Hand-over after the visit to the tapping-arm builder.

They need an AC servo motor with two fixed leads to drive the tapping head of a flexible arm through a planetary gearbox. It reverses at every hole. The arm is moved by hand all day, so size and mass count. About 100,000 a year, for them and the spares trade. A middle-priced product: cost matters, but a failed motor stops a customer's shop.

**Ratings:** 400 W on a 220 V drive; 1.27 N m continuous and 3.82 N m peak; 3,000 rpm rated, 5,000 rpm top. The drive gives 3 A continuous and 9.5 A peak. Rotor inertia at most 0.4 kg cm². Nothing has to be held with the power off.

**Shaft load:** 196 N radial, 20 mm from the mounting face, with 68 N axial either way. 10,000 hours at rated speed.

**Fit:** 60 mm square face; pilot 50 h7, 3 mm high; four 5.5 mm holes on a 70 mm circle, bolted from the motor's side with M5 cap screws. Shaft 14 h6, 30 mm long, key 5 x 5 x 20, M4 centre thread.

**Room:** 105 mm behind the face, 25 mm above the 60 mm square for the leads' exits, 1.4 kg.

**Surroundings:** cutting oil and chips, IP65, air up to 40 °C.

**Position signal:** absolute within a turn, 17 bits, no battery, serial over RS-485 on 5 V.

**Leads:** the arm's harness ends 250 mm away. Power: 2 x 2 plug, 4.2 mm pitch, U, V, W, earth on ways 1 to 4. Signal: 3 x 3 plug, T+ on 1, T- on 4, 5 V on 7, 0 V on 8, screen on 9.

The maker is an ordinary small-motor firm with winding, assembly and test lines, a machine shop and a press shop. Outside it can call on foundries, forges, moulders, extruders, sintering and sheet-metal shops, rubber and board makers, and catalogue suppliers.

---

**What the ratings ask**

400 W at 3,000 rpm is 1.27 N m. The hard part is to get this, and three times as much at peak, into 105 mm with little inertia. The shaft load sets the bearings. The M5 screws come from behind, so each corner of the body must let an 8.5 mm head and its key pass.

**Short and wide, or long and thin**

Torque goes roughly with bore squared times stack length. I take a 33 mm bore and a 39 mm stack. A 26 mm bore would have less inertia, but needs 39 x (33/26)² = 63 mm of stack. That makes the body about 115 mm long, which is too much.

The wide rotor still passes on inertia. Its core, with the shaft inside it, gives 0.14 kg cm² (½ x 0.16 kg x 1.31² cm²), its magnets 0.12 (0.058 kg x 1.43² cm²) and the rest about 0.07, so 0.33 in all.

**Twelve wound teeth, ten poles**

A one-piece stator ring would have to be wound through slot mouths of 1.8 mm, with room left for the needle. I stamp each tooth separately, wind it in the open and close the ring afterwards. Undercut tongues hold the teeth together, and the twelve seams are welded outside. Each coil has 52 turns of 0.53 mm wire, so copper fills 52 x 0.22 / 23 = 50 % of its half slot.

The sheets are 0.5 mm electrical steel, 78 to a stack, interlocked in the die. Moulded PPS caps and aramid paper insulate them. A circuit board on the rear coil heads makes the star connection, so no loose wires are joined by hand.

The rotor has two cores with ten magnets each, set 3 degrees apart against cogging. At 5,000 rpm a 2.9 g magnet pulls with 0.0029 x 0.0144 x 524² = 11 N on 148 mm² of glue. A glass wrap is the second safeguard. It runs 0.5 mm from the stator.

I estimate 1.32 N m at 2.65 A and 3.91 N m at 8.5 A, less 0.04 N m of drag. At about 0.5 N m/A, the line voltage induced at 5,000 rpm is 0.5/√3 x 524 = 151 V, below the drive's 220 V.

**Getting the heat out**

Rated current means 2.65/0.22 = 12 A/mm², too much for a winding in air. Epoxy cast under vacuum ties the coils to the housing. The housing is shrunk over the stator, 0.08 mm tight. At 130 °C it has grown about 0.14 mm and slips on; when it runs 80 K warm, about 0.03 mm of grip remains.

Total loss is estimated at 69 W. The body has about 0.025 m² of surface, which at 12 W/m²K and 60 K sheds only 18 W. The rest must leave through the flange into the gearbox.

**A front bearing that passes the bore**

The front bearing slides on over the 14 mm shaft, so 15 mm is the smallest standard bore. A 6002 is 32 mm across and passes the 33 mm stator; a 6202, at 35 mm, would not. So the complete rotor, bearings on, goes in from the rear. Behind sits a 6200.

With centres 61.5 mm apart, the front one carries 196 x 92.5/61.5 = 295 N and the rear one 99 N. With the spring's 110 N, the front equivalent load is about 363 N, and (5,600/363)³ million turns is 20,000 h at 3,000 rpm. The rear one also takes the 68 N push and reaches about 18,000 h.

The rear bearing is clamped, so that the encoder's gap stays put. The front one floats against a wave spring of 110 N at 1.3 mm. A 68 N pull plus 3 N of rotor weight must not unload it. The spring loses 1 N per 0.01 mm of extra room: at worst 24 N to six faces held to 0.04 mm, 12 N to a narrow bearing (0.12 mm) and 6 N to heat. The 68 N left is under those 71 N, even before the bearings' own play. A stronger spring or a shimmed seat has to be worked out, and the full pull tested.

The C45 shaft sees 18 MPa in bending at the front journal. The key sees 3.82 N m / 7 mm = 546 N on 35 mm², or 16 MPa. C45 bears about 80 MPa in reversed bending even at a sharp notch, and a keyway about 100.

**A body in four pieces**

The middle is an extrusion with the corner channels in its section. As a casting, 67 mm long with 1.5 degrees of draft, it would lose 1.75 mm a side against a wall of 2.5 mm. Flange, rear shield and encoder cover are die-cast A380, which suits their ribs, bosses and volume; only fits, faces, grooves and holes are machined.

Four M3 x 75 screws run from the shield into blind threads in the flange, so the mounting face stays whole. Spigots centre the joints, and 2 mm dowels clock flange and shield.

**Reading the angle in 14 mm**

A magnetic sensor would need shielding from the motor's own field. An optical disc lit from one side and read from the other needs a lamp in the 2.4 mm between disc and bearing retainer. I use a reflective glass disc, with light and receiver in one chip on one board, 1.5 mm away. The chip may lie 0.5 mm off; the play of its seats and its placing on the board add up to 0.35 mm. The encoder stores its angle to the winding on the test stand, so the disc's angle needs no setting in assembly; the disc is only centred on its hub.

**Leads that survive a tug**

The power cable is clamped by a toothed saddle in its outlet. The same moulding carries three contacts, which plug onto tabs as the outlet is set down. Earth goes to a lug on bare metal. The encoder outlet sits off centre, with its gland turned 18 degrees outwards, so that its cable clears the power box. Only the gland's squeezed rubber holds that cable, so its pull is to be tested.

O-rings, two gaskets, a grommet, a gland and a stock 14 x 35 x 7 lip seal keep oil out. Bearings, seals, magnets, spring, screws, contacts and plugs are bought.

**Assembly and service**

1. Wind the teeth, close and weld the ring, and solder the board on.
2. Shrink the housing on, fit the phase socket and pot.
3. Press the rear bearing into the loose shield, then both bearings on the shaft, each by the ring being fitted, so no force goes through the balls.
4. With the flange down, lower the rotor and shield between centres, and drive the frame screws.
5. Fit seal, key, power outlet, encoder and cover, then store the phasing.

Four screws open the cover for encoder work. The shaft seal comes out from the front. A potted winding cannot be repaired.

**Check against the brief**

- Mounting face, shaft and key: met to the sizes asked. A plain M5 head clears the channel walls by 0.3 mm and a knurled one by 0.19, so the channels need a tolerance, not yet set.
- Length: met, 91 mm of 105. Height over the square: met, 20.6 mm of 25, at the gland nut.
- Mass: met by estimate, 1.2 kg of 1.4. Inertia: met by estimate, 0.33 kg cm² of 0.4.
- Torque: to be tested. The estimates clear both ratings by only about 1 %.
- Continuous 400 W in 40 °C air: to be tested. I expect 100 °C at the frame and 125 °C in the class F winding, given a gearbox that takes the other 51 W. Whether it can has to be worked out with the arm's builder.
- Safe to touch: missed. A frame at 100 °C burns whoever touches it while moving the arm, so before release the arm must have a perforated guard that keeps hands off motor and gearbox. It needs room outside the 60 mm square, which the brief doesn't give, and it adds mass, of which 0.2 kg is left. Its size, fixing and openings have to be worked out with the arm's builder, and the heat test must be run with it on. The model doesn't have this guard.
- Current: 2.65 and 8.5 A by estimate, within the drive's limits; to be tested with the torque.
- 5,000 rpm on 220 V: the voltage allows it; torque there is to be tested.
- Shaft loads and 10,000 h: met for bearing fatigue, at 18,000 h; preload under the full pull missed at worst, until spring or seat is changed. A grease for 100 °C isn't specified yet; its life has to be worked out, then tested.
- IP65: missed until the shaft lip is changed, then to be tested. The nitrile shaft lip, heated by friction past the frame's 100 °C, is over its limit and must become FKM; the nitrile gaskets' life at that heat has to be worked out. One corner of the encoder gasket has only 1.3 mm of land. The plugs aren't sealed, so the arm must shelter them.
- Position signal: missed so far. The chip gives 17 bits, absolute, with no battery; accuracy to be tested. To run on 5 V and answer over RS-485, the board also needs a regulator, a processor and a line driver. Their circuit and their places on the board have to be worked out; the model doesn't have them.
- Leads: met, about 300 mm to the plugs' ends, with the ways as listed.
- Cost: not costed. The volume pays for the dies and moulds.

Two points stay open. The winding has no sensor, and the drive's overload trip can't see poor cooling, so the encoder must also report its temperature. The encoder's socket is a 105 °C part, 5 K above the expected frame; the guard and the board's own heat both eat into that, so a socket and plug of a higher grade must be found, and the socket's temperature is to be measured in the heat test.

design.py (build123d, millimetres) builds the pieces and their assembly, and ends with product, the parts list, where each made piece names the folder of its shop programs. Its other words: bodies: what moves as one, the first standing still; joins: how the copies of a body hold; joints: a tree, each at 0 in the pose drawn; flexible: thin and springy; cables: drawn only; order: each copy with the way it comes from, and how far; show: about six seconds of the product at work; stands: false if it is held, hung or bolted down; mounted: what a wall, door or bench holds; part_of: the larger machine; carries: the load of its use; yearly: how many are made in a year; spec: the ratings, loads, sizes and flows of such a product; drives: what moves each axis; tools: tool points with their payload; tolerances: datums, sizes and fits that matter, by piece. Part 1 of 3:

FILE: design.py
"""AC servo motor, 60 mm flange, 220 V, 400 W: 12 teeth, 10 poles, optical encoder, no brake.

Round pieces are built about Z, the shaft's axis, with z = 0 at the mounting face, the tip
towards +Z and Y up. The outlets and plugs are built with Z up.
"""
from functools import cache
from math import copysign, cos, radians, sin, tan

from build123d import *


# ---- Frame: the usual 60 mm servo face, 4 x 5.5 on PCD 70, pilot 50 h7
FRAME = 60
HALF = FRAME / 2
CORNER_R = 5
MOUNT_PCD, MOUNT_D = 70, 5.5
PILOT_D, PILOT_H = 49.99, 3
FLANGE_BACK, HOUSING_BACK, SHIELD_BACK, COVER_STEP, COVER_BACK = -7.5, -74.5, -79.5, -84.5, -91
CHANNEL, FACET, LUG_R, CHANNEL_R = 20.2, 22.7, 2.2, 1  # corner channels: an ISO 4762 M5 head passes with 0.3 to spare
LUG_OUT, LUG_IN = 26.8, 16.6
FRAME_SCREWS = [(-LUG_OUT, LUG_IN), (LUG_OUT, LUG_IN), (-LUG_IN, -LUG_OUT), (LUG_IN, -LUG_OUT)]
COVER_SCREWS = [(-LUG_IN, LUG_OUT), (-LUG_OUT, -LUG_IN), (LUG_OUT, -LUG_IN), (27.2, 10.5)]
FRAME_SCREW_L, FRAME_THREAD, HEAD_SEAT, HEAD_RELIEF = 75, 5.4, -78, 3.2
CAST_DRAFT, CORE_DRAFT, MOULD_DRAFT, RIB_DRAFT = 1.5, 4, 1, 0.6
LEAD_IN, CAST_FILLET, EAVE_FILLET = 0.4, 0.8, 0.35
M2_CLEAR, M25_CLEAR, M3_CLEAR = 2.4, 2.9, 3.4

# ---- Spigots and their O-rings
STATOR_D, FRONT_BORE, RELIEF_D, RELIEF_W = 55, 54, 55.3, 1
SPIGOT_L, SPIGOT_WALL, SPIGOT_PLAY = 3.8, 2.7, 0.03
CORD, GROOVE_W, GROOVE_DEPTH, GROOVE_LAND = 1, 1.4, 0.8, 1.1
COVER_CORD, REBATE_D, REBATE_DEPTH = 1.2, 51.2, 0.9

# ---- Dowels ISO 2338 in reamed holes of the housing: they clock flange, shield and stator
DOWEL_D, DOWEL_L, DOWEL_OUT, DOWEL_CLEAR, DOWEL_ROOM = 2, 6, 2.2, 2.1, 3
DOWEL_DRILL, DOWEL_DEPTH = 1.8, 4.8
END_DOWEL, STATOR_DOWEL_AT, STATOR_DOWEL_TIP = (17.6, LUG_OUT), -57.9, 26.6

# ---- Shaft seal 14 x 35 x 7, and the bearings behind it
SEAL_D, SEAL_W, SEAL_BACK, SEAL_FIT, SEAL_MOUTH = 35, 7, -4.2, 0.2, 1
SEAL_RIM_D, SEAL_LIP_D, SEAL_RIBS = 32.6, 22.5, 3
FRONT_BEARING = (15, 32, 9)  # 6002-2RS C3: bore, outside, width
REAR_BEARING = (10, 30, 9)  # 6200-2RS C3
WASHER_SEAT, WASHER_GAP, WASHER_HOLE = -5.2, 1.3, 26
WAVE, WAVE_FREE, WAVE_LOAD = (26, 31.6, 0.5), 2.4, 110  # preload spring: bore, outside, strip; it keeps the play out of both bearings under the rated pull
SEAT_PLACE = 0.04  # plus or minus, on each face that sets the spring's room
FRONT_BEARING_BACK = WASHER_SEAT - WASHER_GAP - FRONT_BEARING[2]
FRONT_HUB_D, FRONT_HUB_END, FLANGE_WEB, FLANGE_RIBS, RIB_W = 37, -14.5, -4.5, 8, 2
REAR_BEARING_BACK, REAR_SEAT_FIT, NIP = -77, 0.01, 0.2  # an M7 seat; the outer ring stands proud of it, so that the retainer clamps it
REAR_BEARING_FRONT = REAR_BEARING_BACK + REAR_BEARING[2]
ENCODER_SEAT, ENCODER_SEAT_D = REAR_BEARING_BACK + NIP, 44
REAR_HUB_D, REAR_HUB_END, REAR_LIP_D = 34.4, -66.8, 26
COVER_SEAT, COVER_SEAT_D = -77.8, 48
BOSS_D, BOSS_END = 6, -71.5
RETAINER_PCR, RETAINER_D, RETAINER_HOLE, RETAINER_T, RETAINER_NOTCH = 17.6, 40.4, 25.5, 1.2, 5.8

# ---- Stator. Four coils a phase, 1.7 ohm: with the magnets at 100 C, 1.32 N m at 2.65 A and 3.91 N m at 8.5 A, of which drag takes 0.04
TURNS, WIRE_D, RATED_AMPS, PEAK_AMPS = 52, 0.53, 2.65, 8.5
TEETH, SHEET, LAYERS = 12, 0.5, 78
STACK = SHEET * LAYERS
STACK_FRONT = -20.5
STACK_BACK, STACK_MIDDLE = STACK_FRONT - STACK, STACK_FRONT - STACK / 2
PITCH = 360 / TEETH
BORE_D, SHRINK = 33, 0.08
TOOTH_W, SHOE_BACK, SHOE_W, YOKE_IN = 4.5, 17.6, 6.8, 24.4
TONGUE_AT, TONGUE_R, TONGUE_OUT, TONGUE_PLAY = 26.3, 0.45, 0.3, 0.02  # its head is wider than its neck, so the closed ring holds together
SEAM_RELIEF, BACK_NOTCH, PEG_AT, PEG_HOLE = (0.2, 1.2), 1, 25.3, 1.2  # the relief for the weld's bead: depth, width
DIMPLE_D, DIMPLE_H, DIMPLE_FIT, TOOTH_DIMPLES = 1.2, 0.25, 0.02, [(19.3, 0), (22.3, 0)]  # they lock each sheet to the next
PAPER, PAPER_CUFF = 0.15, 2.4  # the cuff stands out of each end of the stack, as creepage distance to the iron
CAP_WALL, CROWN, CROWN_R, INNER_CHEEK, OUTER_CHEEK = 1, 2.6, 0.8, (4.3, 4.7), (6.2, 6.7)  # cheeks: half width, height over the stack
PIN_BLOCK, PIN_SEAT = (1.9, 6.8), 5.1
PIN_D, PIN_L, PIN_IN, PIN_FIT, PIN_HOLE = 0.8, 5.5, 2.1, 0.01, 1.1
COIL_PINS = [(YOKE_IN + PIN_BLOCK[0] / 2, y) for y in (-2.3, 2.3)]
RING_D, RING_HOLE, RING_T, PAD_R = 53.4, 36.8, 1.2, 20.5
RING_FRONT = STACK_BACK - OUTER_CHEEK[1]
POTTING_FRONT, POTTING_SUNK, POTTING_BACK, POTTING_CLEAR = -13.2, -15, -70.2, 0.5

# ---- Rotor: air gap 0.5
POLES, CORE_AF, CORE_BORE, RIDGE_W, RIDGE_H = 10, 26, 16, 0.6, 0.4
CORE_KEY_W, CORE_KEY_TIP, CORE_KEY_PLAY, CORE_DIMPLE_R = 3, 7.15, 0.04, 10.5
MAGNET_W, MAGNET_D, ROWS, SKEW = 7.6, 31.5, 2, 3
WRAP_D = 32
PLATE_D, PLATE_T = 30, 2

# ---- Shaft: 14 h6 with a DIN 6885 key 5 x 5 x 20 and an M4 centre hole
SHAFT_D, TIP, TIP_CHAMFER = 13.995, 30, 0.7
KEY_W, KEY_L, KEY_SEAT, KEY_TURN = 5, 20, 3, 10
KEY_SEAT_W = KEY_W - 0.03  # P9: the key stays in its open seat
TIP_THREAD, TIP_DRILLED, TIP_SINK = 15, 18, 5.6
COLLAR_D, COLLAR_BACK = 19, STACK_FRONT + PLATE_T
CORE_SEAT_END, NECK_D = STACK_BACK - PLATE_T - 1, 14
JOURNAL_END, STUB_D, STUB_END, STUB_THREAD, STUB_DRILLED, STUB_SINK = -76.8, 5.99, -81.6, 6.5, 8.5, 3.6
STUB_FLAT, STUB_FLAT_END, CORE_KEYWAY = 2.5, -79.4, CORE_KEY_TIP - 0.1  # the flat and the keyway's floor, from the axis
JOURNAL_FIT, CORE_FIT = 0.004, 0.08  # interference of the bearings (k5), and of the core over its straight knurl

# ---- Encoder: reflective and absolute, 17 bits. Its chip may lie 0.5 off its place in each direction; pilot, pins and placing add up to 0.35
HUB_NOSE_D, HUB_FLANGE_D, HUB_BOSS_D, HUB_BORE, HUB_FLAT = 14, 18, 10, 6, STUB_FLAT + 0.01
HUB_FLANGE, DISC_FRONT, HUB_END, HUB_SCREW_L = -79.6, -80.6, -82, 6
DISC_D, DISC_T, DISC_PLAY, TRACK_R = 26, 0.8, 0.1, 10.7
BODY_WALL, BODY_PLAY, BODY_STEP, POST_D, POST_PCR = 1.5, 0.2, -78.4, 5.2, 18.6
BOARD_PINS, BOARD_PIN_D, BOARD_PIN_HOLE, BOARD_PIN_BOSS = [(-19.4, 0), (19.4, 0)], 1.5, 1.6, 3.6
RECEIVER = (5, 5, 0.9)  # the disc runs 1.5 from it
BOARD_FRONT, BOARD_D, BOARD_T, BOARD_HOLE = -83.8, 43, 1.2, 8
SOCKET_AT = (8, -4)  # the mouth of the board's Molex Pico-Clasp socket, which faces up
BOARD_SOCKET, BOARD_PLUG, BOARD_PLUG_GRIP = (7, 5.35, 3.3), (5.9, 3.8, 2.3), (6.4, 1.6, 3)

# ---- Encoder cover
CROWN_D, ROOM_D, COVER_WALL = 48.8, 44.6, 1.8
COVER_SPIGOT_D, COVER_SPIGOT_L = 47.8, 1.4
SHOULDER = [(22.3, 9.7), (17.8, 22.8), (13.2, 23.6)]
PEDESTAL_NEAR, PEDESTAL_FAR, PEDESTAL_UNDER, PEDESTAL_TOP, PEDESTAL_STOCK = 5.6, 30, 30.2, 35, 0.7
JOINT_STOCK = 0.4  # milled off the face that bears on the O-ring
COVER_WINDOW, COVER_WINDOW_SIZE, COVER_WINDOW_END = (14.5, -84.1), (9, 6.2), 12  # the board's plug passes
COVER_POCKET_AT, COVER_POCKET, COVER_POCKET_DEPTH = (-1, 26.1), (19, 3.6), 8.5  # cored from the rear

# ---- Power outlet
POWER_AT, POWER_FOOT, POWER_SCREWS = -56.7, 33, 28.6
POWER_GAP, POWER_FOOT_TOP, POWER_TOP = 1.6, 5.5, 17.7  # heights over the housing
POWER_BODY, POWER_SCALLOP, POWER_RIDGE, POWER_EAVE, BOX_WALL = (29.6, 28.8), 3.9, -1.5, 14.6, 1.8
POWER_AXIS, POWER_BOSS_D, GROMMET_HOLE, COLLAR_OUT, COLLAR_L = 10.3, 13.8, 9.6, 12.8, 2
FOOT_D, GASKET_INSET, GASKET_WEB, GASKET_SQUEEZE = 4.4, 0.3, 3.2, 0.2
FOOT_STEP, GATE_AT, GATE_DIMPLE, GATE_D = (0.2, 1.2), 4, (2.4, 0.3), 1.3
WINDOW_AT, WINDOW_W, WINDOW_L, WINDOW_R, WINDOW_CHAMFER = -65.8, 16, 7.6, 2.5, 0.3
EARTH_AT, LUG_T, LUG_YAW, LUG_RISE, LUG_NECK, LUG_BARREL = (-9.6, -54.3), 0.8, 180, 60, 3.6, 4
BOX_THREAD, OUTLET_THREAD = 4.7, 5.5  # three of the pedestal's holes go through, outside its gasket

# ---- In the power outlet, from its middle and the housing's top: the phase plug on 2.8 x 0.8 tabs (DIN 46244), and the cable's clamp
TAB_AT, TAB_W, TAB_T, TAB_TOP, TAB_PITCH, TAB_FIT = -8.6, 2.8, 0.8, 8.2, 5, 0.04
TAB_SHOULDER, TAB_LEG_W, TAB_LEG_END = 1.6, 1.2, -10.8
TAB_RELIEF, TAB_FOOT, TAB_RAMP = 0.3, 2.5, 0.8  # only the leg's foot meets the ring, so the leg gives with the stack's length
TAB_WAYS = {"W": -TAB_PITCH, "U": 0, "V": TAB_PITCH}
PHASE_PLUG, PHASE_PLUG_TOP, PHASE_PLAY, PHASE_WALL = (6, 14.8), 11.8, 0.2, 1
SOCKET_FLOOR, SHROUD_TOP, SKIRT_L, SKIRT_WALL, SKIRT_PLAY = 1.2, 9, 3, 0.85, 0.1
CONTACT, CONTACT_ROOM, CONTACT_BARREL = (3.8, 2, 6.4), (4, 3), 2.6
CONTACT_SEAT = SOCKET_FLOOR + PHASE_PLAY + PHASE_WALL
SADDLE_AT, SADDLE, SADDLE_T, SADDLE_LINK, SADDLE_TOP = 8.3, (18.4, 5.7), 2, 12.8, 6.2
CLAMP_SCREWS, CLAMP_BOSS_D, CLAMP_PILOT, CLAMP_PILOT_L = [(SADDLE_AT, y) for y in (-6.8, 6.8)], 4.8, 1.85, 9.8
CLAMP_TEETH, CLAMP_BITE, CLAMP_RIB = 3, 0.8, 1.2  # two teeth that far apart kink the jacket over a rib in the roof; each bites 0.8

# ---- Encoder outlet and its gland
OUTLET_AT, OUTLET_FOOT, OUTLET_SCREWS = (-82.6, 17.8), (16.4, 23.6), (12, 19)
OUTLET_GAP, OUTLET_FOOT_TOP, OUTLET_TOP = 0.8, 4.2, 14.4  # heights over the pedestal
OUTLET_BODY, OUTLET_BODY_AT, OUTLET_SCALLOP, OUTLET_ROUND, OUTLET_WALL = (12, 16), 0.7, 2.7, 4.5, 1.5
GLAND_AXIS, GLAND_YAW, GLAND_ROOT_D, GLAND_RIB_W = 9.3, 18, 9.6, 2.4
GLAND_D, GLAND_PITCH, GLAND_BORE, GLAND_END, GLAND_THREAD, GLAND_BUTTRESS = 10, 0.75, 6.6, 16, 5.3, 8.6
NUT_MOUTH, NUT_THREAD, NUT_ROOM_D = 0.4, 5.5, 8.6  # the nut can be taken up 1.5 more, and then stops on the neck's end
NUT_AT, NUT_D, NUT_RIBS, NUT_RIBBED, NUT_NECK, NUT_L, NUT_WALL = 12, 12.6, 36, 5.2, 0.8, 9.6, 1.4
NUT_AF, NUT_CORNERS, NUT_CHAMFER = 10.9, 12, 0.8  # for an 11 mm spanner

# ---- Cables and plugs: 4.2 mm pitch, as Molex Mini-Fit Jr.
POWER_CABLE, SIGNAL_CABLE, POWER_CORE, SIGNAL_CORE = 8, 6.2, 1.9, 0.8
PLUG_PITCH, TOWER, TOWER_L = 4.2, 3.7, 10
PLUG_CONTACT, SHELL_GRIP = 4.8, 3  # how deep a core lies in its plug, and the encoder plug in its shell
SHELL_W, SHELL_L, SHELL_HIGH, SHELL_LOW, SHELL_SLOPE, SHELL_SCREW = 18.6, 20.3, 8.2, 4.8, (6.5, 12.3), (16, 5.9)
SLEEVE_L, SLEEVE_STEP, SLEEVE_D, SLEEVE_NECK = 21.5, 10.5, 9.2, 5.8
LOCK_D, LOCK_T = {2: 4, 2.5: 4.5, 3: 5.6}, {2: 0.5, 2.5: 0.6, 3: 1}  # spring lock washers, by screw size


def polar(r, degrees):
    return r * cos(radians(degrees)), r * sin(radians(degrees))


def spaced(r, count, start=0):
    return [polar(r, start + 360 * i / count) for i in range(count)]


CORE_DIMPLES = spaced(CORE_DIMPLE_R, POLES // 2, SKEW / 2)
TAB_PADS = {phase: (-y, (PAD_R ** 2 - y ** 2) ** 0.5) for phase, y in TAB_WAYS.items()}  # on the connection ring, seen from the rear
RETAINER_SCREWS = spaced(RETAINER_PCR, 3, 30)
BOARD_SCREWS = spaced(POST_PCR, 3, 90)
BOX_SCREWS = [(a * POWER_SCREWS / 2, b * POWER_SCREWS / 2) for a in (-1, 1) for b in (-1, 1)]
GLAND_BOX_SCREWS = [(a * OUTLET_SCREWS[0] / 2, b * OUTLET_SCREWS[1] / 2) for a in (-1, 1) for b in (-1, 1)]
BELOW = (Align.CENTER, Align.CENTER, Align.MAX)
ABOVE = (Align.CENTER, Align.CENTER, Align.MIN)


def section(*points):
    """Half of a round piece's section, ready to be revolved about Z: (diameter, z), or (diameter, z, fillet radius)."""
    with BuildSketch(Plane.XZ, mode=Mode.PRIVATE) as sketch:
        with BuildLine():
            Polyline([(d / 2, z) for d, z, *_ in points], close=True)
        make_face()
        for d, z, radius in (p for p in points if len(p) == 3):
            fillet(sketch.vertices().sort_by_distance((d / 2, z, 0))[0], radius)
    return sketch.sketch


def on_top(height):
    """A plane that lies on top of the motor: its x is along the shaft, its y across."""
    return Plane(origin=(0, height, 0), x_dir=(0, 0, 1), z_dir=(0, 1, 0))


def spigot(bore, root, way):
    """The outside of a spigot with its O-ring groove, from its root to its chamfered end."""
    d, floor = bore - SPIGOT_PLAY, bore - 2 * GROOVE_DEPTH
    steps = [(d, 0), (d, GROOVE_LAND), (floor, GROOVE_LAND), (floor, GROOVE_LAND + GROOVE_W), (d, GROOVE_LAND + GROOVE_W),
             (d, SPIGOT_L - LEAD_IN), (d - 2 * LEAD_IN, SPIGOT_L)]
    return [(across, root + way * along) for across, along in steps]


def drafted(d, depth, degrees):
    return d + 2 * depth * tan(radians(degrees))


@cache
def frame_outline():
    """The square with a faceted channel at each corner, common to housing, shield and cover."""
    corner = [(HALF, CHANNEL), (FACET, CHANNEL), (CHANNEL, FACET), (CHANNEL, HALF)]
    with BuildSketch(mode=Mode.PRIVATE) as sketch:
        Polygon(*[Vector(p).rotate(Axis.Z, 90 * k) for k in range(4) for p in corner], align=None)
        fillet([v for v in sketch.vertices() if max(abs(v.X), abs(v.Y)) > FACET + 1], LUG_R)
        fillet([v for v in sketch.vertices() if max(abs(v.X), abs(v.Y)) < FACET + 1], CHANNEL_R)
    return sketch.sketch


# ======================================================================== frame

def flange_ribs():
    """Ribs between the bearing's hub and the spigot."""
    with BuildSketch(Plane.XY.offset(FLANGE_WEB), mode=Mode.PRIVATE) as sketch:
        with PolarLocations((FRONT_HUB_D + FRONT_BORE - 2 * SPIGOT_WALL) / 4, FLANGE_RIBS):
            Rectangle((FRONT_BORE - FRONT_HUB_D) / 2 - SPIGOT_WALL + 1.2, RIB_W)
    return sketch.sketch


def flange_pocket():
    """The cored ring behind the flange's web: up the spigot's inside and down the hub."""
    rim, end = FRONT_BORE - 2 * SPIGOT_WALL, FLANGE_BACK - SPIGOT_L
    return [(rim, end), (drafted(rim, end - FLANGE_WEB, CORE_DRAFT), FLANGE_WEB, CAST_FILLET),
            (drafted(FRONT_HUB_D, FLANGE_WEB - FRONT_HUB_END, CORE_DRAFT), FLANGE_WEB, CAST_FILLET), (FRONT_HUB_D, FRONT_HUB_END)]


def make_front_flange():  # the mounting face and the pilot's side are turned bright
    bore = FRONT_BEARING[1]
    with BuildPart() as flange:
        with BuildSketch(Plane.XY.offset(FLANGE_BACK)):
            RectangleRounded(FRAME, FRAME, CORNER_R)
            Circle(PILOT_D / 2, mode=Mode.SUBTRACT)
        extrude(amount=-FLANGE_BACK, taper=CAST_DRAFT)
        # pilot, seal seat, wave washer's shoulder, bearing seat, hub and spigot
        revolve(section((PILOT_D - 2 * LEAD_IN, PILOT_H), (PILOT_D, PILOT_H - LEAD_IN), (PILOT_D, 0), (FRONT_BORE - SPIGOT_PLAY, 0),
                        *spigot(FRONT_BORE, FLANGE_BACK, -1), *flange_pocket(),
                        (bore + 2 * LEAD_IN, FRONT_HUB_END), (bore, FRONT_HUB_END + LEAD_IN), (bore, WASHER_SEAT),
                        (WASHER_HOLE, WASHER_SEAT), (WASHER_HOLE, SEAL_BACK), (SEAL_D, SEAL_BACK),
                        (SEAL_D, PILOT_H - SEAL_MOUTH), (SEAL_D + 2 * SEAL_MOUTH, PILOT_H)), Axis.Z)
        extrude(flange_ribs(), amount=FLANGE_BACK - FLANGE_WEB, taper=CORE_DRAFT)
        with PolarLocations(MOUNT_PCD / 2, 4, 45):
            CounterSinkHole(MOUNT_D / 2, MOUNT_D / 2 + LEAD_IN, -FLANGE_BACK, 90)
        with Locations(*[(x, y, FLANGE_BACK) for x, y in FRAME_SCREWS]):  # blind M3
            Cylinder(3 / 2, FRAME_THREAD, align=ABOVE, mode=Mode.SUBTRACT)
            Cylinder(2.5 / 2, FRAME_THREAD + 0.8, align=ABOVE, mode=Mode.SUBTRACT)
        with Locations((*END_DOWEL, FLANGE_BACK)):
            Cylinder(DOWEL_CLEAR / 2, DOWEL_ROOM, align=ABOVE, mode=Mode.SUBTRACT)
    return flange.part


def make_housing():
    ramp = 1  # 20 degree lead-ins for the O-rings
    with BuildPart() as housing:
        with BuildSketch(Plane.XY.offset(HOUSING_BACK)):
            add(frame_outline())
            with Locations(*FRAME_SCREWS):
                Circle(M3_CLEAR / 2, mode=Mode.SUBTRACT)
        extrude(amount=FLANGE_BACK - HOUSING_BACK)
        # the stator's seat ends in a relief groove and a shoulder
        revolve(section((0, FLANGE_BACK), (drafted(FRONT_BORE, ramp, 20), FLANGE_BACK), (FRONT_BORE, FLANGE_BACK - ramp),
                        (FRONT_BORE, STACK_FRONT), (RELIEF_D, STACK_FRONT), (RELIEF_D, STACK_FRONT - RELIEF_W), (STATOR_D, STACK_FRONT - RELIEF_W),
                        (STATOR_D, HOUSING_BACK + ramp), (drafted(STATOR_D, ramp, 20), HOUSING_BACK), (0, HOUSING_BACK)), Axis.Z, mode=Mode.SUBTRACT)
        with BuildSketch(on_top(HALF)):  # window for the phase socket, M3 for the earth lug, the stator's dowel
            with Locations((WINDOW_AT, 0)):
                RectangleRounded(WINDOW_L, WINDOW_W, WINDOW_R)
            with Locations(EARTH_AT[::-1]):
                Circle(3 / 2)
            with Locations((STATOR_DOWEL_AT, 0)):
                Circle(DOWEL_D / 2)
        extrude(amount=-6, mode=Mode.SUBTRACT)
        chamfer(max(housing.faces().filter_by(Axis.Y).group_by(Axis.Y)[-1][0].inner_wires(), key=lambda wire: wire.length).edges(), WINDOW_CHAMFER)
        with Locations(*[Plane((*END_DOWEL, z), z_dir=(0, 0, out)) for z, out in ((FLANGE_BACK, 1), (HOUSING_BACK, -1))]):
            Cylinder(DOWEL_D / 2, DOWEL_DEPTH, align=BELOW, mode=Mode.SUBTRACT)
        with Locations(on_top(HALF)), Locations(*[(POWER_AT + x, y) for x, y in BOX_SCREWS]):
            Cylinder(2 / 2, BOX_THREAD, align=BELOW, mode=Mode.SUBTRACT)
            Cylinder(1.6 / 2, BOX_THREAD + 0.65, align=BELOW, mode=Mode.SUBTRACT)
    return housing.part


def shield_pocket():
    """The cored ring in front of the shield's web: down the spigot's inside and up the hub."""
    rim = STATOR_D - 2 * SPIGOT_WALL
    return [(rim, HOUSING_BACK + SPIGOT_L), (drafted(rim, -SPIGOT_L, CORE_DRAFT), HOUSING_BACK, CAST_FILLET),
            (drafted(REAR_HUB_D, REAR_HUB_END - HOUSING_BACK, CORE_DRAFT), HOUSING_BACK, CAST_FILLET), (REAR_HUB_D, REAR_HUB_END)]


def shield_bosses():
    """Bosses for the retainer's and the encoder's screws, which grow out of the hub."""
    with BuildSketch(Plane.XY.offset(HOUSING_BACK), mode=Mode.PRIVATE) as sketch:
        with Locations(*RETAINER_SCREWS, *BOARD_SCREWS):
            Circle(BOSS_D / 2)
    return sketch.sketch


def head_reliefs(z):
    """Open notches in the lugs, round the frame screws' heads."""
    with BuildSketch(Plane.XY.offset(z), mode=Mode.PRIVATE) as sketch:
        with Locations(*[(x + copysign(HEAD_RELIEF, x), y + copysign(HEAD_RELIEF, y)) for x, y in FRAME_SCREWS]):
            RectangleRounded(4 * HEAD_RELIEF, 4 * HEAD_RELIEF, HEAD_RELIEF)
    return sketch.sketch


def make_rear_shield():
    bore = REAR_BEARING[1] - REAR_SEAT_FIT
    with BuildPart() as shield:
        extrude(Plane.XY.offset(HOUSING_BACK) * frame_outline(), amount=SHIELD_BACK - HOUSING_BACK, taper=CAST_DRAFT)
        extrude(head_reliefs(HEAD_SEAT), amount=SHIELD_BACK - HEAD_SEAT, mode=Mode.SUBTRACT)
        under = HOUSING_BACK - 1
        revolve(section((0, under), (STATOR_D - SPIGOT_PLAY, under), *spigot(STATOR_D, HOUSING_BACK, 1), *shield_pocket(), (0, REAR_HUB_END)), Axis.Z)
        extrude(shield_bosses(), amount=BOSS_END - HOUSING_BACK, taper=CORE_DRAFT)
        # lip, bearing seat, encoder seat, cover seat and the O-ring's rebate
        revolve(section((0, REAR_HUB_END), (REAR_LIP_D, REAR_HUB_END), (REAR_LIP_D, REAR_BEARING_FRONT), (bore, REAR_BEARING_FRONT),
                        (bore, ENCODER_SEAT + LEAD_IN), (bore + 2 * LEAD_IN, ENCODER_SEAT), (ENCODER_SEAT_D, ENCODER_SEAT),
                        (ENCODER_SEAT_D, COVER_SEAT + 0.3), (ENCODER_SEAT_D + 0.6, COVER_SEAT), (COVER_SEAT_D, COVER_SEAT),
                        (COVER_SEAT_D, SHIELD_BACK + REBATE_DEPTH), (REBATE_D, SHIELD_BACK + REBATE_DEPTH),
                        (REBATE_D, SHIELD_BACK), (0, SHIELD_BACK)), Axis.Z, mode=Mode.SUBTRACT)
        with BuildSketch(Plane.XY.offset(SHIELD_BACK)):
            with Locations(*FRAME_SCREWS):
                Circle(M3_CLEAR / 2)
            with Locations(*COVER_SCREWS):
                Circle(2.5 / 2)
            with Locations(END_DOWEL):
                Circle(DOWEL_CLEAR / 2)
        extrude(amount=HOUSING_BACK - SHIELD_BACK, mode=Mode.SUBTRACT)
        with BuildSketch(Plane.XY.offset(ENCODER_SEAT)):
            with Locations(*RETAINER_SCREWS):
                Circle(2.5 / 2)
            with Locations(*BOARD_SCREWS):
                Circle(2 / 2)
        extrude(amount=BOSS_END - ENCODER_SEAT + 1.5, mode=Mode.SUBTRACT)
    return shield.part


def cover_room():
    """The hollow that takes the encoder."""
    mouth, floor = SHIELD_BACK + COVER_SPIGOT_L, COVER_BACK + COVER_WALL
    with BuildPart(mode=Mode.PRIVATE) as room:
        revolve(section((0, mouth), (drafted(ROOM_D, mouth - BOARD_FRONT, 3), mouth), (drafted(ROOM_D, floor - BOARD_FRONT, 3), floor, CAST_FILLET), (0, floor)), Axis.Z)
    return room.part


@cache
def cover_casting(joint_stock):
    """The encoder cover as it leaves the die, with stock on the pedestal and, if given, on the joint face."""
    top, joint = PEDESTAL_TOP + PEDESTAL_STOCK, Plane.XY.offset(SHIELD_BACK)
    with BuildPart() as cover:
        with BuildSketch(joint) as plate:
            add(frame_outline())
            add(head_reliefs(0), mode=Mode.SUBTRACT)
        extrude(amount=COVER_STEP - SHIELD_BACK, taper=CAST_DRAFT)
        with BuildSketch(joint) as crown:
            Circle(CROWN_D / 2)
            # the corner's channel runs on under the pedestal, for the mounting screw's key
            Polygon(*[(-x, y) for x, y in SHOULDER[::-1]], (CHANNEL, SHOULDER[0][1]), (CHANNEL, PEDESTAL_UNDER), (PEDESTAL_FAR, PEDESTAL_UNDER),
                    (PEDESTAL_FAR, top), (PEDESTAL_NEAR, top), (PEDESTAL_NEAR, HALF), (-SHOULDER[2][0], HALF), align=None)
            fillet([v for v in crown.vertices() if CHANNEL < v.Y <= HALF], 1.8)
        extrude(amount=COVER_BACK - SHIELD_BACK, taper=CAST_DRAFT)
        if joint_stock:
            extrude(plate.sketch, amount=joint_stock)
        with BuildSketch(joint):  # the pedestal reaches forward over the shield
            with Locations((PEDESTAL_NEAR, PEDESTAL_UNDER)):
                Rectangle(PEDESTAL_FAR - PEDESTAL_NEAR, top - PEDESTAL_UNDER, align=Align.MIN)
        extrude(amount=HOUSING_BACK - SHIELD_BACK, taper=CAST_DRAFT)
        end = SHIELD_BACK + COVER_SPIGOT_L
        revolve(section((0, SHIELD_BACK), (COVER_SPIGOT_D, SHIELD_BACK), (COVER_SPIGOT_D - 0.4, end), (0, end)), Axis.Z)
        add(cover_room(), mode=Mode.SUBTRACT)
        with BuildSketch(Plane.XY.offset(COVER_BACK)), Locations(COVER_POCKET_AT):
            RectangleRounded(*COVER_POCKET, 1.4)
        extrude(amount=COVER_POCKET_DEPTH, taper=3.5, mode=Mode.SUBTRACT)
        with BuildSketch(on_top(top)), Locations(COVER_WINDOW[::-1]):  # the encoder lead's way
            SlotOverall(*COVER_WINDOW_SIZE, rotation=90)
        extrude(amount=COVER_WINDOW_END - top, taper=CAST_DRAFT, mode=Mode.SUBTRACT)
    return cover.part


def make_encoder_cover():
    with BuildPart() as cover:
        add(cover_casting(0))
        split(bisect_by=on_top(PEDESTAL_TOP), keep=Keep.BOTTOM)
        with Locations(on_top(PEDESTAL_TOP)), Locations(*[(OUTLET_AT[0] + x, OUTLET_AT[1] + y) for x, y in GLAND_BOX_SCREWS]):
            Cylinder(2 / 2, OUTLET_THREAD, align=BELOW, mode=Mode.SUBTRACT)
            Cylinder(1.6 / 2, OUTLET_THREAD + 0.65, align=BELOW, mode=Mode.SUBTRACT)
        with Locations(*[(x, y, SHIELD_BACK) for x, y in COVER_SCREWS]):
            Cylinder(M25_CLEAR / 2, SHIELD_BACK - COVER_STEP, align=BELOW, mode=Mode.SUBTRACT)
    return cover.part


def make_bearing_retainer():
    with BuildPart() as retainer:
        with BuildSketch() as outline:
            Circle(RETAINER_D / 2)
            with Locations(*BOARD_SCREWS):
                Circle(RETAINER_NOTCH / 2, mode=Mode.SUBTRACT)
            fillet([v for v in outline.vertices() if min((Vector(v) - Vector(p)).length for p in BOARD_SCREWS) < RETAINER_NOTCH / 2 + 0.1
                    and Vector(v).length > RETAINER_D / 2 - 0.1], 0.6)
            Circle(RETAINER_HOLE / 2, mode=Mode.SUBTRACT)
            with Locations(*RETAINER_SCREWS):
                Circle(M25_CLEAR / 2, mode=Mode.SUBTRACT)
        extrude(amount=RETAINER_T)
    return retainer.part


# ======================================================================== stator

def lamination(outline, dimples, last):
    """A sheet with half-sheared dimples, which the die presses into the next sheet's pits; the last sheet of a stack is pierced instead."""
    with BuildPart() as sheet:
        extrude(outline, amount=SHEET)
        with Locations(*dimples):
            Cylinder(DIMPLE_D / 2, SHEET if last else DIMPLE_H, align=ABOVE, mode=Mode.SUBTRACT)
            if not last:
                with Locations((0, 0, SHEET)):
                    Cylinder((DIMPLE_D + DIMPLE_FIT) / 2, DIMPLE_H, align=ABOVE)
    return sheet.part


@cache
def tooth_outline():
    """One twelfth of the ring, the tooth along +X."""
    outer, edge = (STATOR_D + SHRINK) / 2, PITCH / 2
    tip = ((BORE_D / 2) ** 2 - (SHOE_W / 2) ** 2) ** 0.5
    side = [polar(outer, edge), (YOKE_IN, slot_middle(YOKE_IN)), (YOKE_IN, TOOTH_W / 2), (SHOE_BACK, TOOTH_W / 2), (SHOE_BACK, SHOE_W / 2), (tip, SHOE_W / 2)]
    with BuildSketch(mode=Mode.PRIVATE) as sketch:
        with BuildLine():
            Polyline(side)
            ThreePointArc(side[-1], (BORE_D / 2, 0), (tip, -SHOE_W / 2))
            Polyline([(x, -y) for x, y in side])
            ThreePointArc(polar(outer, -edge), (outer, 0), side[0])
        make_face()
        with Locations(Rot(0, 0, edge) * Pos(TONGUE_AT, TONGUE_OUT)):
            Circle(TONGUE_R - TONGUE_PLAY)
        with Locations(Rot(0, 0, -edge) * Pos(TONGUE_AT, TONGUE_OUT)):
            Circle(TONGUE_R, mode=Mode.SUBTRACT)
        with PolarLocations(outer, 2, -edge, 2 * PITCH):
            Rectangle(2 * SEAM_RELIEF[0], SEAM_RELIEF[1], mode=Mode.SUBTRACT)
        with Locations((outer, 0)):  # the winder grips the tooth here, and the top tooth slides onto the housing's dowel
            RectangleRounded(2 * BACK_NOTCH, DOWEL_CLEAR, 0.25, mode=Mode.SUBTRACT)
        with Locations((PEG_AT, 0)):
            Circle(PEG_HOLE / 2, mode=Mode.SUBTRACT)
    return sketch.sketch


def make_tooth_lamination():
    return lamination(tooth_outline(), TOOTH_DIMPLES, last=False)


def make_tooth_end_lamination():
    return lamination(tooth_outline(), TOOTH_DIMPLES, last=True)


def across_tooth(x):
    return Plane.YZ.offset(x)


def slot_middle(x):
    return x * tan(radians(PITCH / 2))


def make_insulator_half():  # caps one end of a tooth stack, whose face is z = 0, in one piece
    outward, inward = (Align.MIN, Align.CENTER), (Align.MAX, Align.CENTER)
    with BuildPart() as cap:
        with BuildSketch(across_tooth(SHOE_BACK - CAP_WALL / 2)) as crown:
            Rectangle(TOOTH_W, CROWN, align=(Align.CENTER, Align.MIN))
            fillet(crown.vertices().group_by(Axis.Y)[-1], CROWN_R)
        extrude(amount=YOKE_IN - SHOE_BACK + CAP_WALL)
        with BuildSketch(), Locations((SHOE_BACK, 0)):
            Rectangle(SHOE_BACK - BORE_D / 2 - 0.15, 2 * INNER_CHEEK[0], align=inward)
        extrude(amount=INNER_CHEEK[1], taper=RIB_DRAFT)
        with BuildSketch(), Locations((YOKE_IN, 0)):
            Rectangle(CAP_WALL, 2 * OUTER_CHEEK[0], align=outward)
            Rectangle(*PIN_BLOCK, align=outward)
        extrude(amount=OUTER_CHEEK[1], taper=RIB_DRAFT)
        with Locations(*[(x, y, PIN_SEAT) for x, y in COIL_PINS]):  # each end of the wire runs through a notch to its pin
            Box(2 * PIN_BLOCK[0], PIN_BLOCK[1] - 2 * abs(COIL_PINS[0][1]), OUTER_CHEEK[1], align=ABOVE, mode=Mode.SUBTRACT)
            Cylinder((PIN_D - PIN_FIT) / 2, PIN_IN, align=BELOW, mode=Mode.SUBTRACT)
        with Locations(((SHOE_BACK + YOKE_IN) / 2, 0)):
            Box(YOKE_IN - SHOE_BACK - CAP_WALL, TOOTH_W - 2 * CAP_WALL, CROWN - CAP_WALL, align=ABOVE, mode=Mode.SUBTRACT)
        with Locations((PEG_AT, 0)):
            Cone(PEG_HOLE / 2 - 0.12, PEG_HOLE / 2 - 0.03, 1.5, align=BELOW)
    return cap.part


def slot_outline(inset, middle):
    """Half a slot, so far inside the iron and so far from the slot's middle."""
    inner, outer = SHOE_BACK + inset, YOKE_IN - inset
    return [(inner, TOOTH_W / 2 + inset), (outer, TOOTH_W / 2 + inset), *[(x, slot_middle(x) - middle / cos(radians(PITCH / 2))) for x in (outer, inner)]]


def make_slot_paper():  # lines half a slot; after winding, its flap is folded over the coil, between the phases
    with BuildPart() as paper:
        with BuildSketch():
            Polygon(*slot_outline(0, 0), align=None)
            Polygon(*slot_outline(PAPER, PAPER), align=None, mode=Mode.SUBTRACT)
        extrude(amount=STACK / 2 + PAPER_CUFF, both=True)
    return paper.part


def make_coil_pin():  # z = 0 at its seat
    with BuildPart() as pin:
        with Locations((0, 0, -PIN_IN)):
            Cylinder(PIN_D / 2, PIN_L, align=ABOVE)
        chamfer(pin.edges().filter_by(GeomType.CIRCLE), 0.2)
    return pin.part


def coil_envelope():
    """All that the wire takes up, with the tooth inside it and its two ends wrapped round their pins."""
    with BuildPart(mode=Mode.PRIVATE) as coil:
        for x, y in slot_outline(PAPER, PAPER)[2:]:
            build = y - TOOTH_W / 2 - PAPER
            with BuildSketch(across_tooth(x)):
                RectangleRounded(2 * y, STACK + 2 * (CROWN + build), CROWN - PAPER_CUFF + build)
        loft()
        with Locations(*[(x, y, -STACK / 2 - PIN_SEAT) for x, y in COIL_PINS]):
            Cylinder(PIN_D / 2 + WIRE_D, 2 * WIRE_D, align=BELOW)
            with Locations((-PIN_BLOCK[0] / 2, 0, -WIRE_D)):
                Cylinder(WIRE_D / 2, 2 * WIRE_D, rotation=(0, 90, 0))
    return coil.part


def make_coil():  # the wire, wound in close layers, as one body
    with BuildPart() as coil:
        add(coil_envelope())
        with BuildSketch(across_tooth(SHOE_BACK)):
            RectangleRounded(TOOTH_W + 2 * PAPER, STACK + 2 * CROWN, CROWN - PAPER_CUFF)
        extrude(amount=YOKE_IN - SHOE_BACK, mode=Mode.SUBTRACT)
        with Locations(*[(x, y, -STACK / 2 - PIN_SEAT) for x, y in COIL_PINS]):
            Cylinder(PIN_D / 2, 2 * WIRE_D, align=BELOW, mode=Mode.SUBTRACT)
    return coil.part


def make_potting():  # epoxy, cast under vacuum round a mandrel: it buries coil heads, pins, ring and the tabs' legs, and seals the window
    with BuildPart(mode=Mode.PRIVATE) as wound:
        add(coil_envelope())
        extrude(tooth_outline(), amount=STACK / 2, both=True)
        with Locations(*CAP_ENDS):
            add(make_insulator_half())
        with Locations(((SHOE_BACK + YOKE_IN) / 2, 0)):
            Box(YOKE_IN - SHOE_BACK + 0.2, TOOTH_W + 2 * PAPER, STACK + 2 * CROWN)
        with Locations(*[CAP_ENDS[1] * Pos(x, y, PIN_SEAT - PIN_IN) for x, y in COIL_PINS]):
            Cylinder(PIN_D / 2, PIN_L, align=ABOVE)
    with BuildPart() as resin:
        bore, slots = BORE_D + 0.2, SHOE_BACK + YOKE_IN
        front_hub, rear_hub = FRONT_HUB_D + 2 * POTTING_CLEAR, REAR_HUB_D + 2 * POTTING_CLEAR
        revolve(section((bore, POTTING_SUNK), (front_hub, POTTING_SUNK), (front_hub + 0.4, POTTING_FRONT), (FRONT_BORE, POTTING_FRONT),
                        (FRONT_BORE, STACK_FRONT), (slots, STACK_FRONT), (slots, STACK_BACK), (STATOR_D, STACK_BACK), (STATOR_D, POTTING_BACK),
                        (rear_hub, POTTING_BACK), (rear_hub, REAR_HUB_END + POTTING_CLEAR), (bore, REAR_HUB_END + POTTING_CLEAR)), Axis.Z)
        extrude(on_top(HALF) * Pos(POWER_AT, 0) * skirt_outline(SKIRT_WALL), amount=-2 * SKIRT_L)
        with BuildSketch(Plane.XY.offset(STACK_MIDDLE)):  # the papers, and what they wrap
            RegularPolygon(YOKE_IN, TEETH, major_radius=False, rotation=PITCH / 2)
            RegularPolygon(SHOE_BACK, TEETH, major_radius=False, rotation=PITCH / 2, mode=Mode.SUBTRACT)
        extrude(amount=STACK / 2 + PAPER_CUFF, both=True, mode=Mode.SUBTRACT)
        with Locations((0, 0, STACK_MIDDLE)), PolarLocations(0, TEETH):
            add(wound.part, mode=Mode.SUBTRACT)
        with Locations((0, 0, RING_FRONT - RING_T)):
            add(tube(RING_D, RING_HOLE, RING_T), mode=Mode.SUBTRACT)
        with Locations(MOTOR.inverse() * POWER):
            add(make_phase_socket(), mode=Mode.SUBTRACT)
            with Locations(*TABS):
                add(make_phase_tab(), mode=Mode.SUBTRACT)
    return resin.part


def make_connection_ring():
    with BuildPart() as ring:
        with BuildSketch():
            Circle(RING_D / 2)
            Circle(RING_HOLE / 2, mode=Mode.SUBTRACT)
            with PolarLocations(0, TEETH), Locations(*COIL_PINS):
                Circle(PIN_HOLE / 2, mode=Mode.SUBTRACT)
            with Locations(*TAB_PADS.values()):
                Circle(PIN_HOLE / 2, mode=Mode.SUBTRACT)
        extrude(amount=RING_T)
    return ring.part


# ======================================================================== rotor

def shaft_front():
    """The shaft's outline from the tip to the collar, as (diameter, z)."""
    journal, start = FRONT_BEARING[0] + JOURNAL_FIT, WASHER_SEAT
    return [(SHAFT_D - 2 * TIP_CHAMFER, TIP), (SHAFT_D, TIP - TIP_CHAMFER), (SHAFT_D, start + 0.8), (journal, start),
            (journal, FRONT_BEARING_BACK), (COLLAR_D, FRONT_BEARING_BACK)]


def shaft_rear():
    """The shaft's outline from the encoder's stub to the collar."""
    journal, seat = REAR_BEARING[0] + JOURNAL_FIT, CORE_BORE + CORE_FIT
    return [(STUB_D - 0.6, STUB_END), (STUB_D, STUB_END + 0.3), (STUB_D, JOURNAL_END), (journal - 2 * LEAD_IN, JOURNAL_END),
            (journal, JOURNAL_END + LEAD_IN), (journal, REAR_BEARING_FRONT), (NECK_D, REAR_BEARING_FRONT), (NECK_D, CORE_SEAT_END),
            (seat - 0.6, CORE_SEAT_END), (seat, CORE_SEAT_END + 0.8), (seat, COLLAR_BACK), (COLLAR_D, COLLAR_BACK)]


def key_outline(width):
    with BuildSketch(on_top(SHAFT_D / 2 - KEY_SEAT), mode=Mode.PRIVATE) as sketch:
        with Locations((TIP, 0)):
            SlotOverall(2 * KEY_L, width)
    return sketch.sketch


def make_shaft():
    with BuildPart() as shaft:
        revolve(section((0, TIP), *shaft_front(), *shaft_rear()[::-1], (0, STUB_END)), Axis.Z)
        # DIN 332 centre holes, tapped M4 at the tip and M3 for the encoder's hub
        for face, way, d, drill, sink, tapped, drilled in ((TIP, -1, 4, 3.3, TIP_SINK, TIP_THREAD, TIP_DRILLED), (STUB_END, 1, 3, 2.5, STUB_SINK, STUB_THREAD, STUB_DRILLED)):
            hole = [(0, 0), (sink, 0), (d, (sink - d) / 2 / tan(radians(30))), (d, tapped), (drill, tapped), (drill, drilled),
                    (0, drilled + drill / 2 / tan(radians(70)))]
            revolve(section(*[(across, face + way * depth) for across, depth in hole]), Axis.Z, mode=Mode.SUBTRACT)
        extrude(key_outline(KEY_SEAT_W), amount=KEY_W, mode=Mode.SUBTRACT)
        with BuildSketch(on_top(CORE_KEYWAY)), Locations(((STACK_FRONT + CORE_SEAT_END) / 2, 0)):  # the cores' keyway
            SlotCenterToCenter(STACK_FRONT - CORE_SEAT_END, CORE_KEY_W + CORE_KEY_PLAY)
        extrude(amount=CORE_KEY_W, mode=Mode.SUBTRACT)
        with Locations((0, STUB_FLAT, STUB_FLAT_END)):  # the flat that drives and clocks the encoder's hub
            Box(STUB_D, STUB_D, STUB_FLAT_END - STUB_END, align=(Align.CENTER, Align.MIN, Align.MAX), mode=Mode.SUBTRACT)
    return shaft.part


def make_key():  # DIN 6885 form AB: one end round
    with BuildPart() as key:
        extrude(key_outline(KEY_W), amount=KEY_W)
        chamfer(key.faces().sort_by(Axis.Y)[-1].edges(), 0.25)
        split(bisect_by=Plane.XY.offset(TIP), keep=Keep.BOTTOM)
    return key.part


def core_outline():
    """A flat for each magnet, and ridges that space them. The flats lie half the skew off the key: one stack is turned over to give the step."""
    corner = 180 / POLES + SKEW / 2
    with BuildSketch(mode=Mode.PRIVATE) as sketch:
        RegularPolygon(CORE_AF / 2, POLES, major_radius=False, rotation=corner)
        with PolarLocations(CORE_AF / 2 / cos(radians(180 / POLES)), POLES, corner):
            Rectangle(2 * RIDGE_H, RIDGE_W)
        Circle(CORE_BORE / 2, mode=Mode.SUBTRACT)
        with Locations((0, CORE_BORE / 2)):
            RectangleRounded(CORE_KEY_W, CORE_BORE - 2 * CORE_KEY_TIP, 0.25)
    return sketch.sketch


def make_rotor_lamination():
    return lamination(core_outline(), CORE_DIMPLES, last=False)


def make_rotor_end_lamination():
    return lamination(core_outline(), CORE_DIMPLES, last=True)


def make_magnet():
    with BuildPart() as magnet:
        with BuildSketch():
            Circle(MAGNET_D / 2)
            with Locations((CORE_AF / 2, 0)):
                Rectangle(MAGNET_D, MAGNET_W, align=(Align.MIN, Align.CENTER), mode=Mode.INTERSECT)
        extrude(amount=STACK / ROWS)
    return magnet.part


def tube(outside, inside, length):
    with BuildPart() as piece:
        with BuildSketch():
            Circle(outside / 2)
            Circle(inside / 2, mode=Mode.SUBTRACT)
        extrude(amount=length)
    return piece.part


def make_magnet_wrap():
    return tube(WRAP_D, MAGNET_D, STACK)


def make_balance_plate():
    return tube(PLATE_D, CORE_BORE, PLATE_T)


# ======================================================================== encoder

def hub_outline():
    return [(HUB_NOSE_D, REAR_BEARING_BACK), (HUB_NOSE_D, HUB_FLANGE), (HUB_FLANGE_D, HUB_FLANGE), (HUB_FLANGE_D, DISC_FRONT),
            (HUB_BOSS_D, DISC_FRONT), (HUB_BOSS_D, HUB_END + 0.3), (HUB_BOSS_D - 0.6, HUB_END)]


def make_encoder_hub():  # its nose clamps the rear bearing's inner ring against the shaft's shoulder; a round pilot centres it
    with BuildPart() as hub:
        revolve(section(*hub_outline(), (0, HUB_END), (0, REAR_BEARING_BACK)), Axis.Z)
        with Locations((0, 0, REAR_BEARING_BACK)):
            CounterSinkHole(HUB_BORE / 2, HUB_BORE / 2 + 0.3, REAR_BEARING_BACK - HUB_END, 90)
        with Locations((0, HUB_FLAT, HUB_END)):  # the D that fits the stub's flat
            Box(HUB_BORE - 1, 1, HUB_FLANGE - HUB_END, align=(Align.CENTER, Align.MIN, Align.MIN))
    return hub.part


def make_code_disc():  # its play lets it be centred by its track before the glue sets
    return tube(DISC_D, HUB_BOSS_D + DISC_PLAY, DISC_T)

def make_encoder_body():  # centred in the shield; carries the board on three posts, and locates it by two pins
    outside = ENCODER_SEAT_D - BODY_PLAY
    with BuildPart() as body:
        with BuildSketch(Plane.XY.offset(BODY_STEP)) as ring:
            Circle(outside / 2)
            Circle(outside / 2 - BODY_WALL, mode=Mode.SUBTRACT)
            with Locations(*BOARD_SCREWS):
                Circle(POST_D / 2)
        extrude(ring.sketch, amount=ENCODER_SEAT - BODY_STEP)
        extrude(ring.sketch, amount=BOARD_FRONT - BODY_STEP, taper=MOULD_DRAFT)
        with BuildSketch(Plane.XY.offset(BODY_STEP)), Locations(*BOARD_PINS):
            Circle(BOARD_PIN_BOSS / 2)
        extrude(amount=BOARD_FRONT - BODY_STEP, taper=MOULD_DRAFT)
        with Locations(*[(x, y, BOARD_FRONT) for x, y in BOARD_PINS]):
            Cylinder(BOARD_PIN_D / 2, BOARD_T + LEAD_IN, align=BELOW)
        chamfer(body.edges().group_by(Axis.Z)[0], 0.3)
        with Locations(*[(x, y, ENCODER_SEAT) for x, y in BOARD_SCREWS]):
            Hole(M2_CLEAR / 2)
    return body.part


def make_receiver():
    with BuildPart() as receiver:
        Box(*RECEIVER, align=ABOVE)
    return receiver.part


def make_encoder_board():  # its upper side faces the cover
    with BuildPart() as board:
        with BuildSketch():
            Circle(BOARD_D / 2)
            Circle(BOARD_HOLE / 2, mode=Mode.SUBTRACT)
            with Locations(*BOARD_SCREWS):
                Circle(2.2 / 2, mode=Mode.SUBTRACT)
            with Locations(*BOARD_PINS):
                Circle(BOARD_PIN_HOLE / 2, mode=Mode.SUBTRACT)
        extrude(amount=BOARD_T)
    return board.part


def make_board_connector():  # five ways; its mouth is at y = 0, and the window in its roof takes the plug's latch
    (wide, long, high), inward = BOARD_PLUG, (Align.CENTER, Align.MAX, Align.CENTER)
    with BuildPart() as socket:
        with Locations((0, 0, BOARD_SOCKET[2] / 2)):
            Box(*BOARD_SOCKET, align=inward)
            Box(wide + 0.1, long, high + 0.1, align=inward, mode=Mode.SUBTRACT)
        with Locations((0, -0.8, BOARD_SOCKET[2])):
            Box(2.2, 1.3, 2, align=inward, mode=Mode.SUBTRACT)
    return socket.part


def make_board_plug():
    with BuildPart() as board_plug:
        with Locations((0, 0, BOARD_SOCKET[2] / 2)):
            Box(*BOARD_PLUG, align=(Align.CENTER, Align.MAX, Align.CENTER))
            Box(*BOARD_PLUG_GRIP, align=(Align.CENTER, Align.MIN, Align.CENTER))
        with BuildSketch(Plane.YZ), Locations((-0.85, (BOARD_SOCKET[2] + BOARD_PLUG[2]) / 2)):  # the latch
            Polygon((0, 0), (0, 0.4), (-1.1, 0), align=None)
        extrude(amount=1, both=True)
    return board_plug.part


# ======================================================================== outlets

def scalloped(size, radius, z):
    """The power outlet's plan, with its corners scooped out round the screws."""
    with BuildSketch(Plane.XY.offset(z), mode=Mode.PRIVATE) as sketch:
        Rectangle(*size)
        with Locations(*BOX_SCREWS):
            Circle(radius, mode=Mode.SUBTRACT)
        fillet(sketch.vertices(), 0.6)
    return sketch.sketch


def power_roof(sink):
    """All that lies above the power outlet's roof, which slopes to the rear; sink lowers it."""
    rear, run = -POWER_FOOT / 2, POWER_RIDGE + POWER_BODY[0] / 2
    eave = POWER_TOP - (POWER_TOP - POWER_EAVE) * (POWER_RIDGE - rear) / run
    with BuildSketch(Plane.XZ, mode=Mode.PRIVATE) as sketch:
        Polygon((rear, eave - sink), (POWER_RIDGE, POWER_TOP - sink), (-rear, POWER_TOP - sink), (-rear, POWER_TOP + 2), (rear, POWER_TOP + 2), align=None)
        fillet(sketch.vertices().sort_by_distance((POWER_RIDGE, POWER_TOP - sink, 0))[0], 15)
    return sketch.sketch


def eaves(part):
    """The edges round all that faces up."""
    edges = [edge for face in part.faces() if face.normal_at().Z > 0.5 for edge in face.edges()]
    return [edge for edge in edges if edges.count(edge) == 1]


def power_room(wall):
    """The hollow of the power outlet."""
    with BuildPart(mode=Mode.PRIVATE) as room:
        plan = scalloped([s - 2 * wall + 0.2 for s in POWER_BODY], POWER_SCALLOP + wall - 0.1, 0)
        extrude(plan, amount=POWER_TOP, taper=MOULD_DRAFT)
        extrude(power_roof(wall), amount=POWER_FOOT, both=True, mode=Mode.SUBTRACT)
        fillet(eaves(room.part), EAVE_FILLET)
    return room.part


def make_power_outlet():
    with BuildPart() as box:
        extrude(scalloped(POWER_BODY, POWER_SCALLOP, POWER_FOOT_TOP), amount=POWER_TOP + 1 - POWER_FOOT_TOP, taper=MOULD_DRAFT)
        extrude(power_roof(0), amount=POWER_FOOT, both=True, mode=Mode.SUBTRACT)
        fillet(eaves(box.part), EAVE_FILLET)
        with BuildSketch(Plane.XY.offset(POWER_GAP + FOOT_STEP[1])):
            RectangleRounded(POWER_FOOT, POWER_FOOT, 2.4)
        extrude(amount=POWER_FOOT_TOP - POWER_GAP - FOOT_STEP[1], taper=MOULD_DRAFT)
        with BuildSketch(Plane.XY.offset(POWER_GAP)):
            RectangleRounded(POWER_FOOT - 2 * FOOT_STEP[0], POWER_FOOT - 2 * FOOT_STEP[0], 2.4 - FOOT_STEP[0])
        extrude(amount=FOOT_STEP[1])
        front, lean = POWER_FOOT / 2 - 0.4, (POWER_AXIS - POWER_GAP) * tan(radians(MOULD_DRAFT))
        with BuildSketch(Plane.YZ.offset(POWER_BODY[0] / 2 - 1)):  # the grommet's boss
            with Locations((0, POWER_AXIS)):
                Circle(POWER_BOSS_D / 2)
            Polygon((-POWER_BOSS_D / 2, POWER_AXIS), (-POWER_BOSS_D / 2 - lean, POWER_FOOT_TOP - 1), (POWER_BOSS_D / 2 + lean, POWER_FOOT_TOP - 1), (POWER_BOSS_D / 2, POWER_AXIS), align=None)
        extrude(amount=3)
        with BuildSketch(Plane.XZ):
            Polygon((front, POWER_FOOT_TOP), (POWER_FOOT, POWER_FOOT_TOP), (POWER_FOOT, POWER_TOP), (front - 0.25, POWER_TOP), align=None)
            Polygon((front + 0.35, 0), (POWER_FOOT, 0), (POWER_FOOT, POWER_FOOT_TOP), (front + 0.25, POWER_FOOT_TOP), align=None)
        extrude(amount=POWER_FOOT, both=True, mode=Mode.SUBTRACT)
        add(power_room(BOX_WALL), mode=Mode.SUBTRACT)
        with Locations(*BOX_SCREWS):  # feet that set the gasket's squeeze
            Cylinder(FOOT_D / 2 - 0.1, POWER_GAP + FOOT_STEP[1], align=ABOVE)
            Hole(M2_CLEAR / 2)
        with BuildSketch(Plane.YZ.offset(POWER_FOOT / 2)):
            with Locations((0, POWER_AXIS)):
                Circle(GROMMET_HOLE / 2 + 0.1)
        extrude(amount=-5, taper=MOULD_DRAFT, mode=Mode.SUBTRACT)
        with BuildSketch(Plane.XY.offset(POWER_TOP - GATE_DIMPLE[1])), Locations((GATE_AT, 0)):  # the dimple round the gate's pip
            Circle(GATE_DIMPLE[0] / 2)
            Circle(GATE_D / 2, mode=Mode.SUBTRACT)
        extrude(amount=1, mode=Mode.SUBTRACT)
        # under the roof: the clamp's two bosses with its rib between them, and a rib that holds the contacts down
        roof = POWER_TOP - BOX_WALL / 2
        with Locations(*[(x, y, SADDLE_TOP) for x, y in CLAMP_SCREWS]):
            Cone(CLAMP_BOSS_D / 2, drafted(CLAMP_BOSS_D, roof - SADDLE_TOP, RIB_DRAFT) / 2, roof - SADDLE_TOP, align=ABOVE)
            Cone(CLAMP_PILOT / 2, drafted(CLAMP_PILOT, -CLAMP_PILOT_L, RIB_DRAFT) / 2, CLAMP_PILOT_L, align=ABOVE, mode=Mode.SUBTRACT)
        for x, z, long in ((SADDLE_AT, POWER_AXIS + POWER_CABLE / 2 - CLAMP_BITE, CLAMP_SCREWS[1][1] * 2 - CLAMP_BOSS_D + 1), (TAB_AT, PHASE_PLUG_TOP + 0.1, PHASE_PLUG[1])):
            with BuildSketch(Plane.XY.offset(z)), Locations((x, 0)):
                Rectangle(CLAMP_RIB, long)
            extrude(amount=3, taper=-MOULD_DRAFT)
    return box.part


def skirt_outline(inset):
    """The phase socket's skirt in the housing's window, or a line so far inside it."""
    inset += SKIRT_PLAY
    with BuildSketch(mode=Mode.PRIVATE) as sketch, Locations((WINDOW_AT - POWER_AT, 0)):
        RectangleRounded(WINDOW_L - 2 * inset, WINDOW_W - 2 * inset, WINDOW_R - inset)
    return sketch.sketch


def make_phase_socket():  # lines the window and holds the tabs; its shroud is open to the front, so the plug enters one way only
    long, wide = (size + 2 * PHASE_PLAY for size in PHASE_PLUG)
    with BuildPart() as socket:
        with BuildSketch(), Locations((TAB_AT, 0)):
            RectangleRounded(long + 2 * PHASE_WALL, wide + 2 * PHASE_WALL, PHASE_WALL)
        extrude(amount=SHROUD_TOP, taper=RIB_DRAFT)
        with BuildSketch(Plane.XY.offset(SOCKET_FLOOR)), Locations((TAB_AT + long / 2, 0)):
            Rectangle(2 * long, wide)
        extrude(amount=SHROUD_TOP, taper=-RIB_DRAFT, mode=Mode.SUBTRACT)
        with BuildSketch():
            add(skirt_outline(0))
            add(skirt_outline(SKIRT_WALL), mode=Mode.SUBTRACT)
        extrude(amount=-SKIRT_L)
        with Locations(*[(TAB_AT, y) for y in TAB_WAYS.values()]):
            Box(TAB_W - TAB_FIT, TAB_T, SOCKET_FLOOR, align=ABOVE, mode=Mode.SUBTRACT)
    return socket.part


def make_phase_tab():  # flat, y up: a blade, a shoulder under the socket's floor, and a spring leg whose foot is soldered to the connection ring's rear face
    front, rear, ring = TAB_AT + TAB_W / 2, TAB_AT - TAB_W / 2, RING_FRONT - RING_T - POWER_AT
    heel = TAB_LEG_END + TAB_FOOT
    with BuildPart() as tab:
        with BuildSketch() as outline:
            Polygon((rear, TAB_TOP), (rear, 0), (ring - TAB_LEG_W, 0), (ring - TAB_LEG_W, TAB_LEG_END), (ring, TAB_LEG_END),
                    (ring, heel), (ring - TAB_RELIEF, heel + TAB_RAMP), (ring - TAB_RELIEF, -TAB_SHOULDER),
                    (front + 0.6, -TAB_SHOULDER), (front + 0.6, 0), (front, 0), (front, TAB_TOP), align=None)
            chamfer(outline.vertices().group_by(Axis.Y)[-1], 0.6)
            fillet(outline.vertices().filter_by_position(Axis.Y, TAB_LEG_END, -TAB_SHOULDER), TAB_T / 2)
        extrude(amount=TAB_T)
    return tab.part
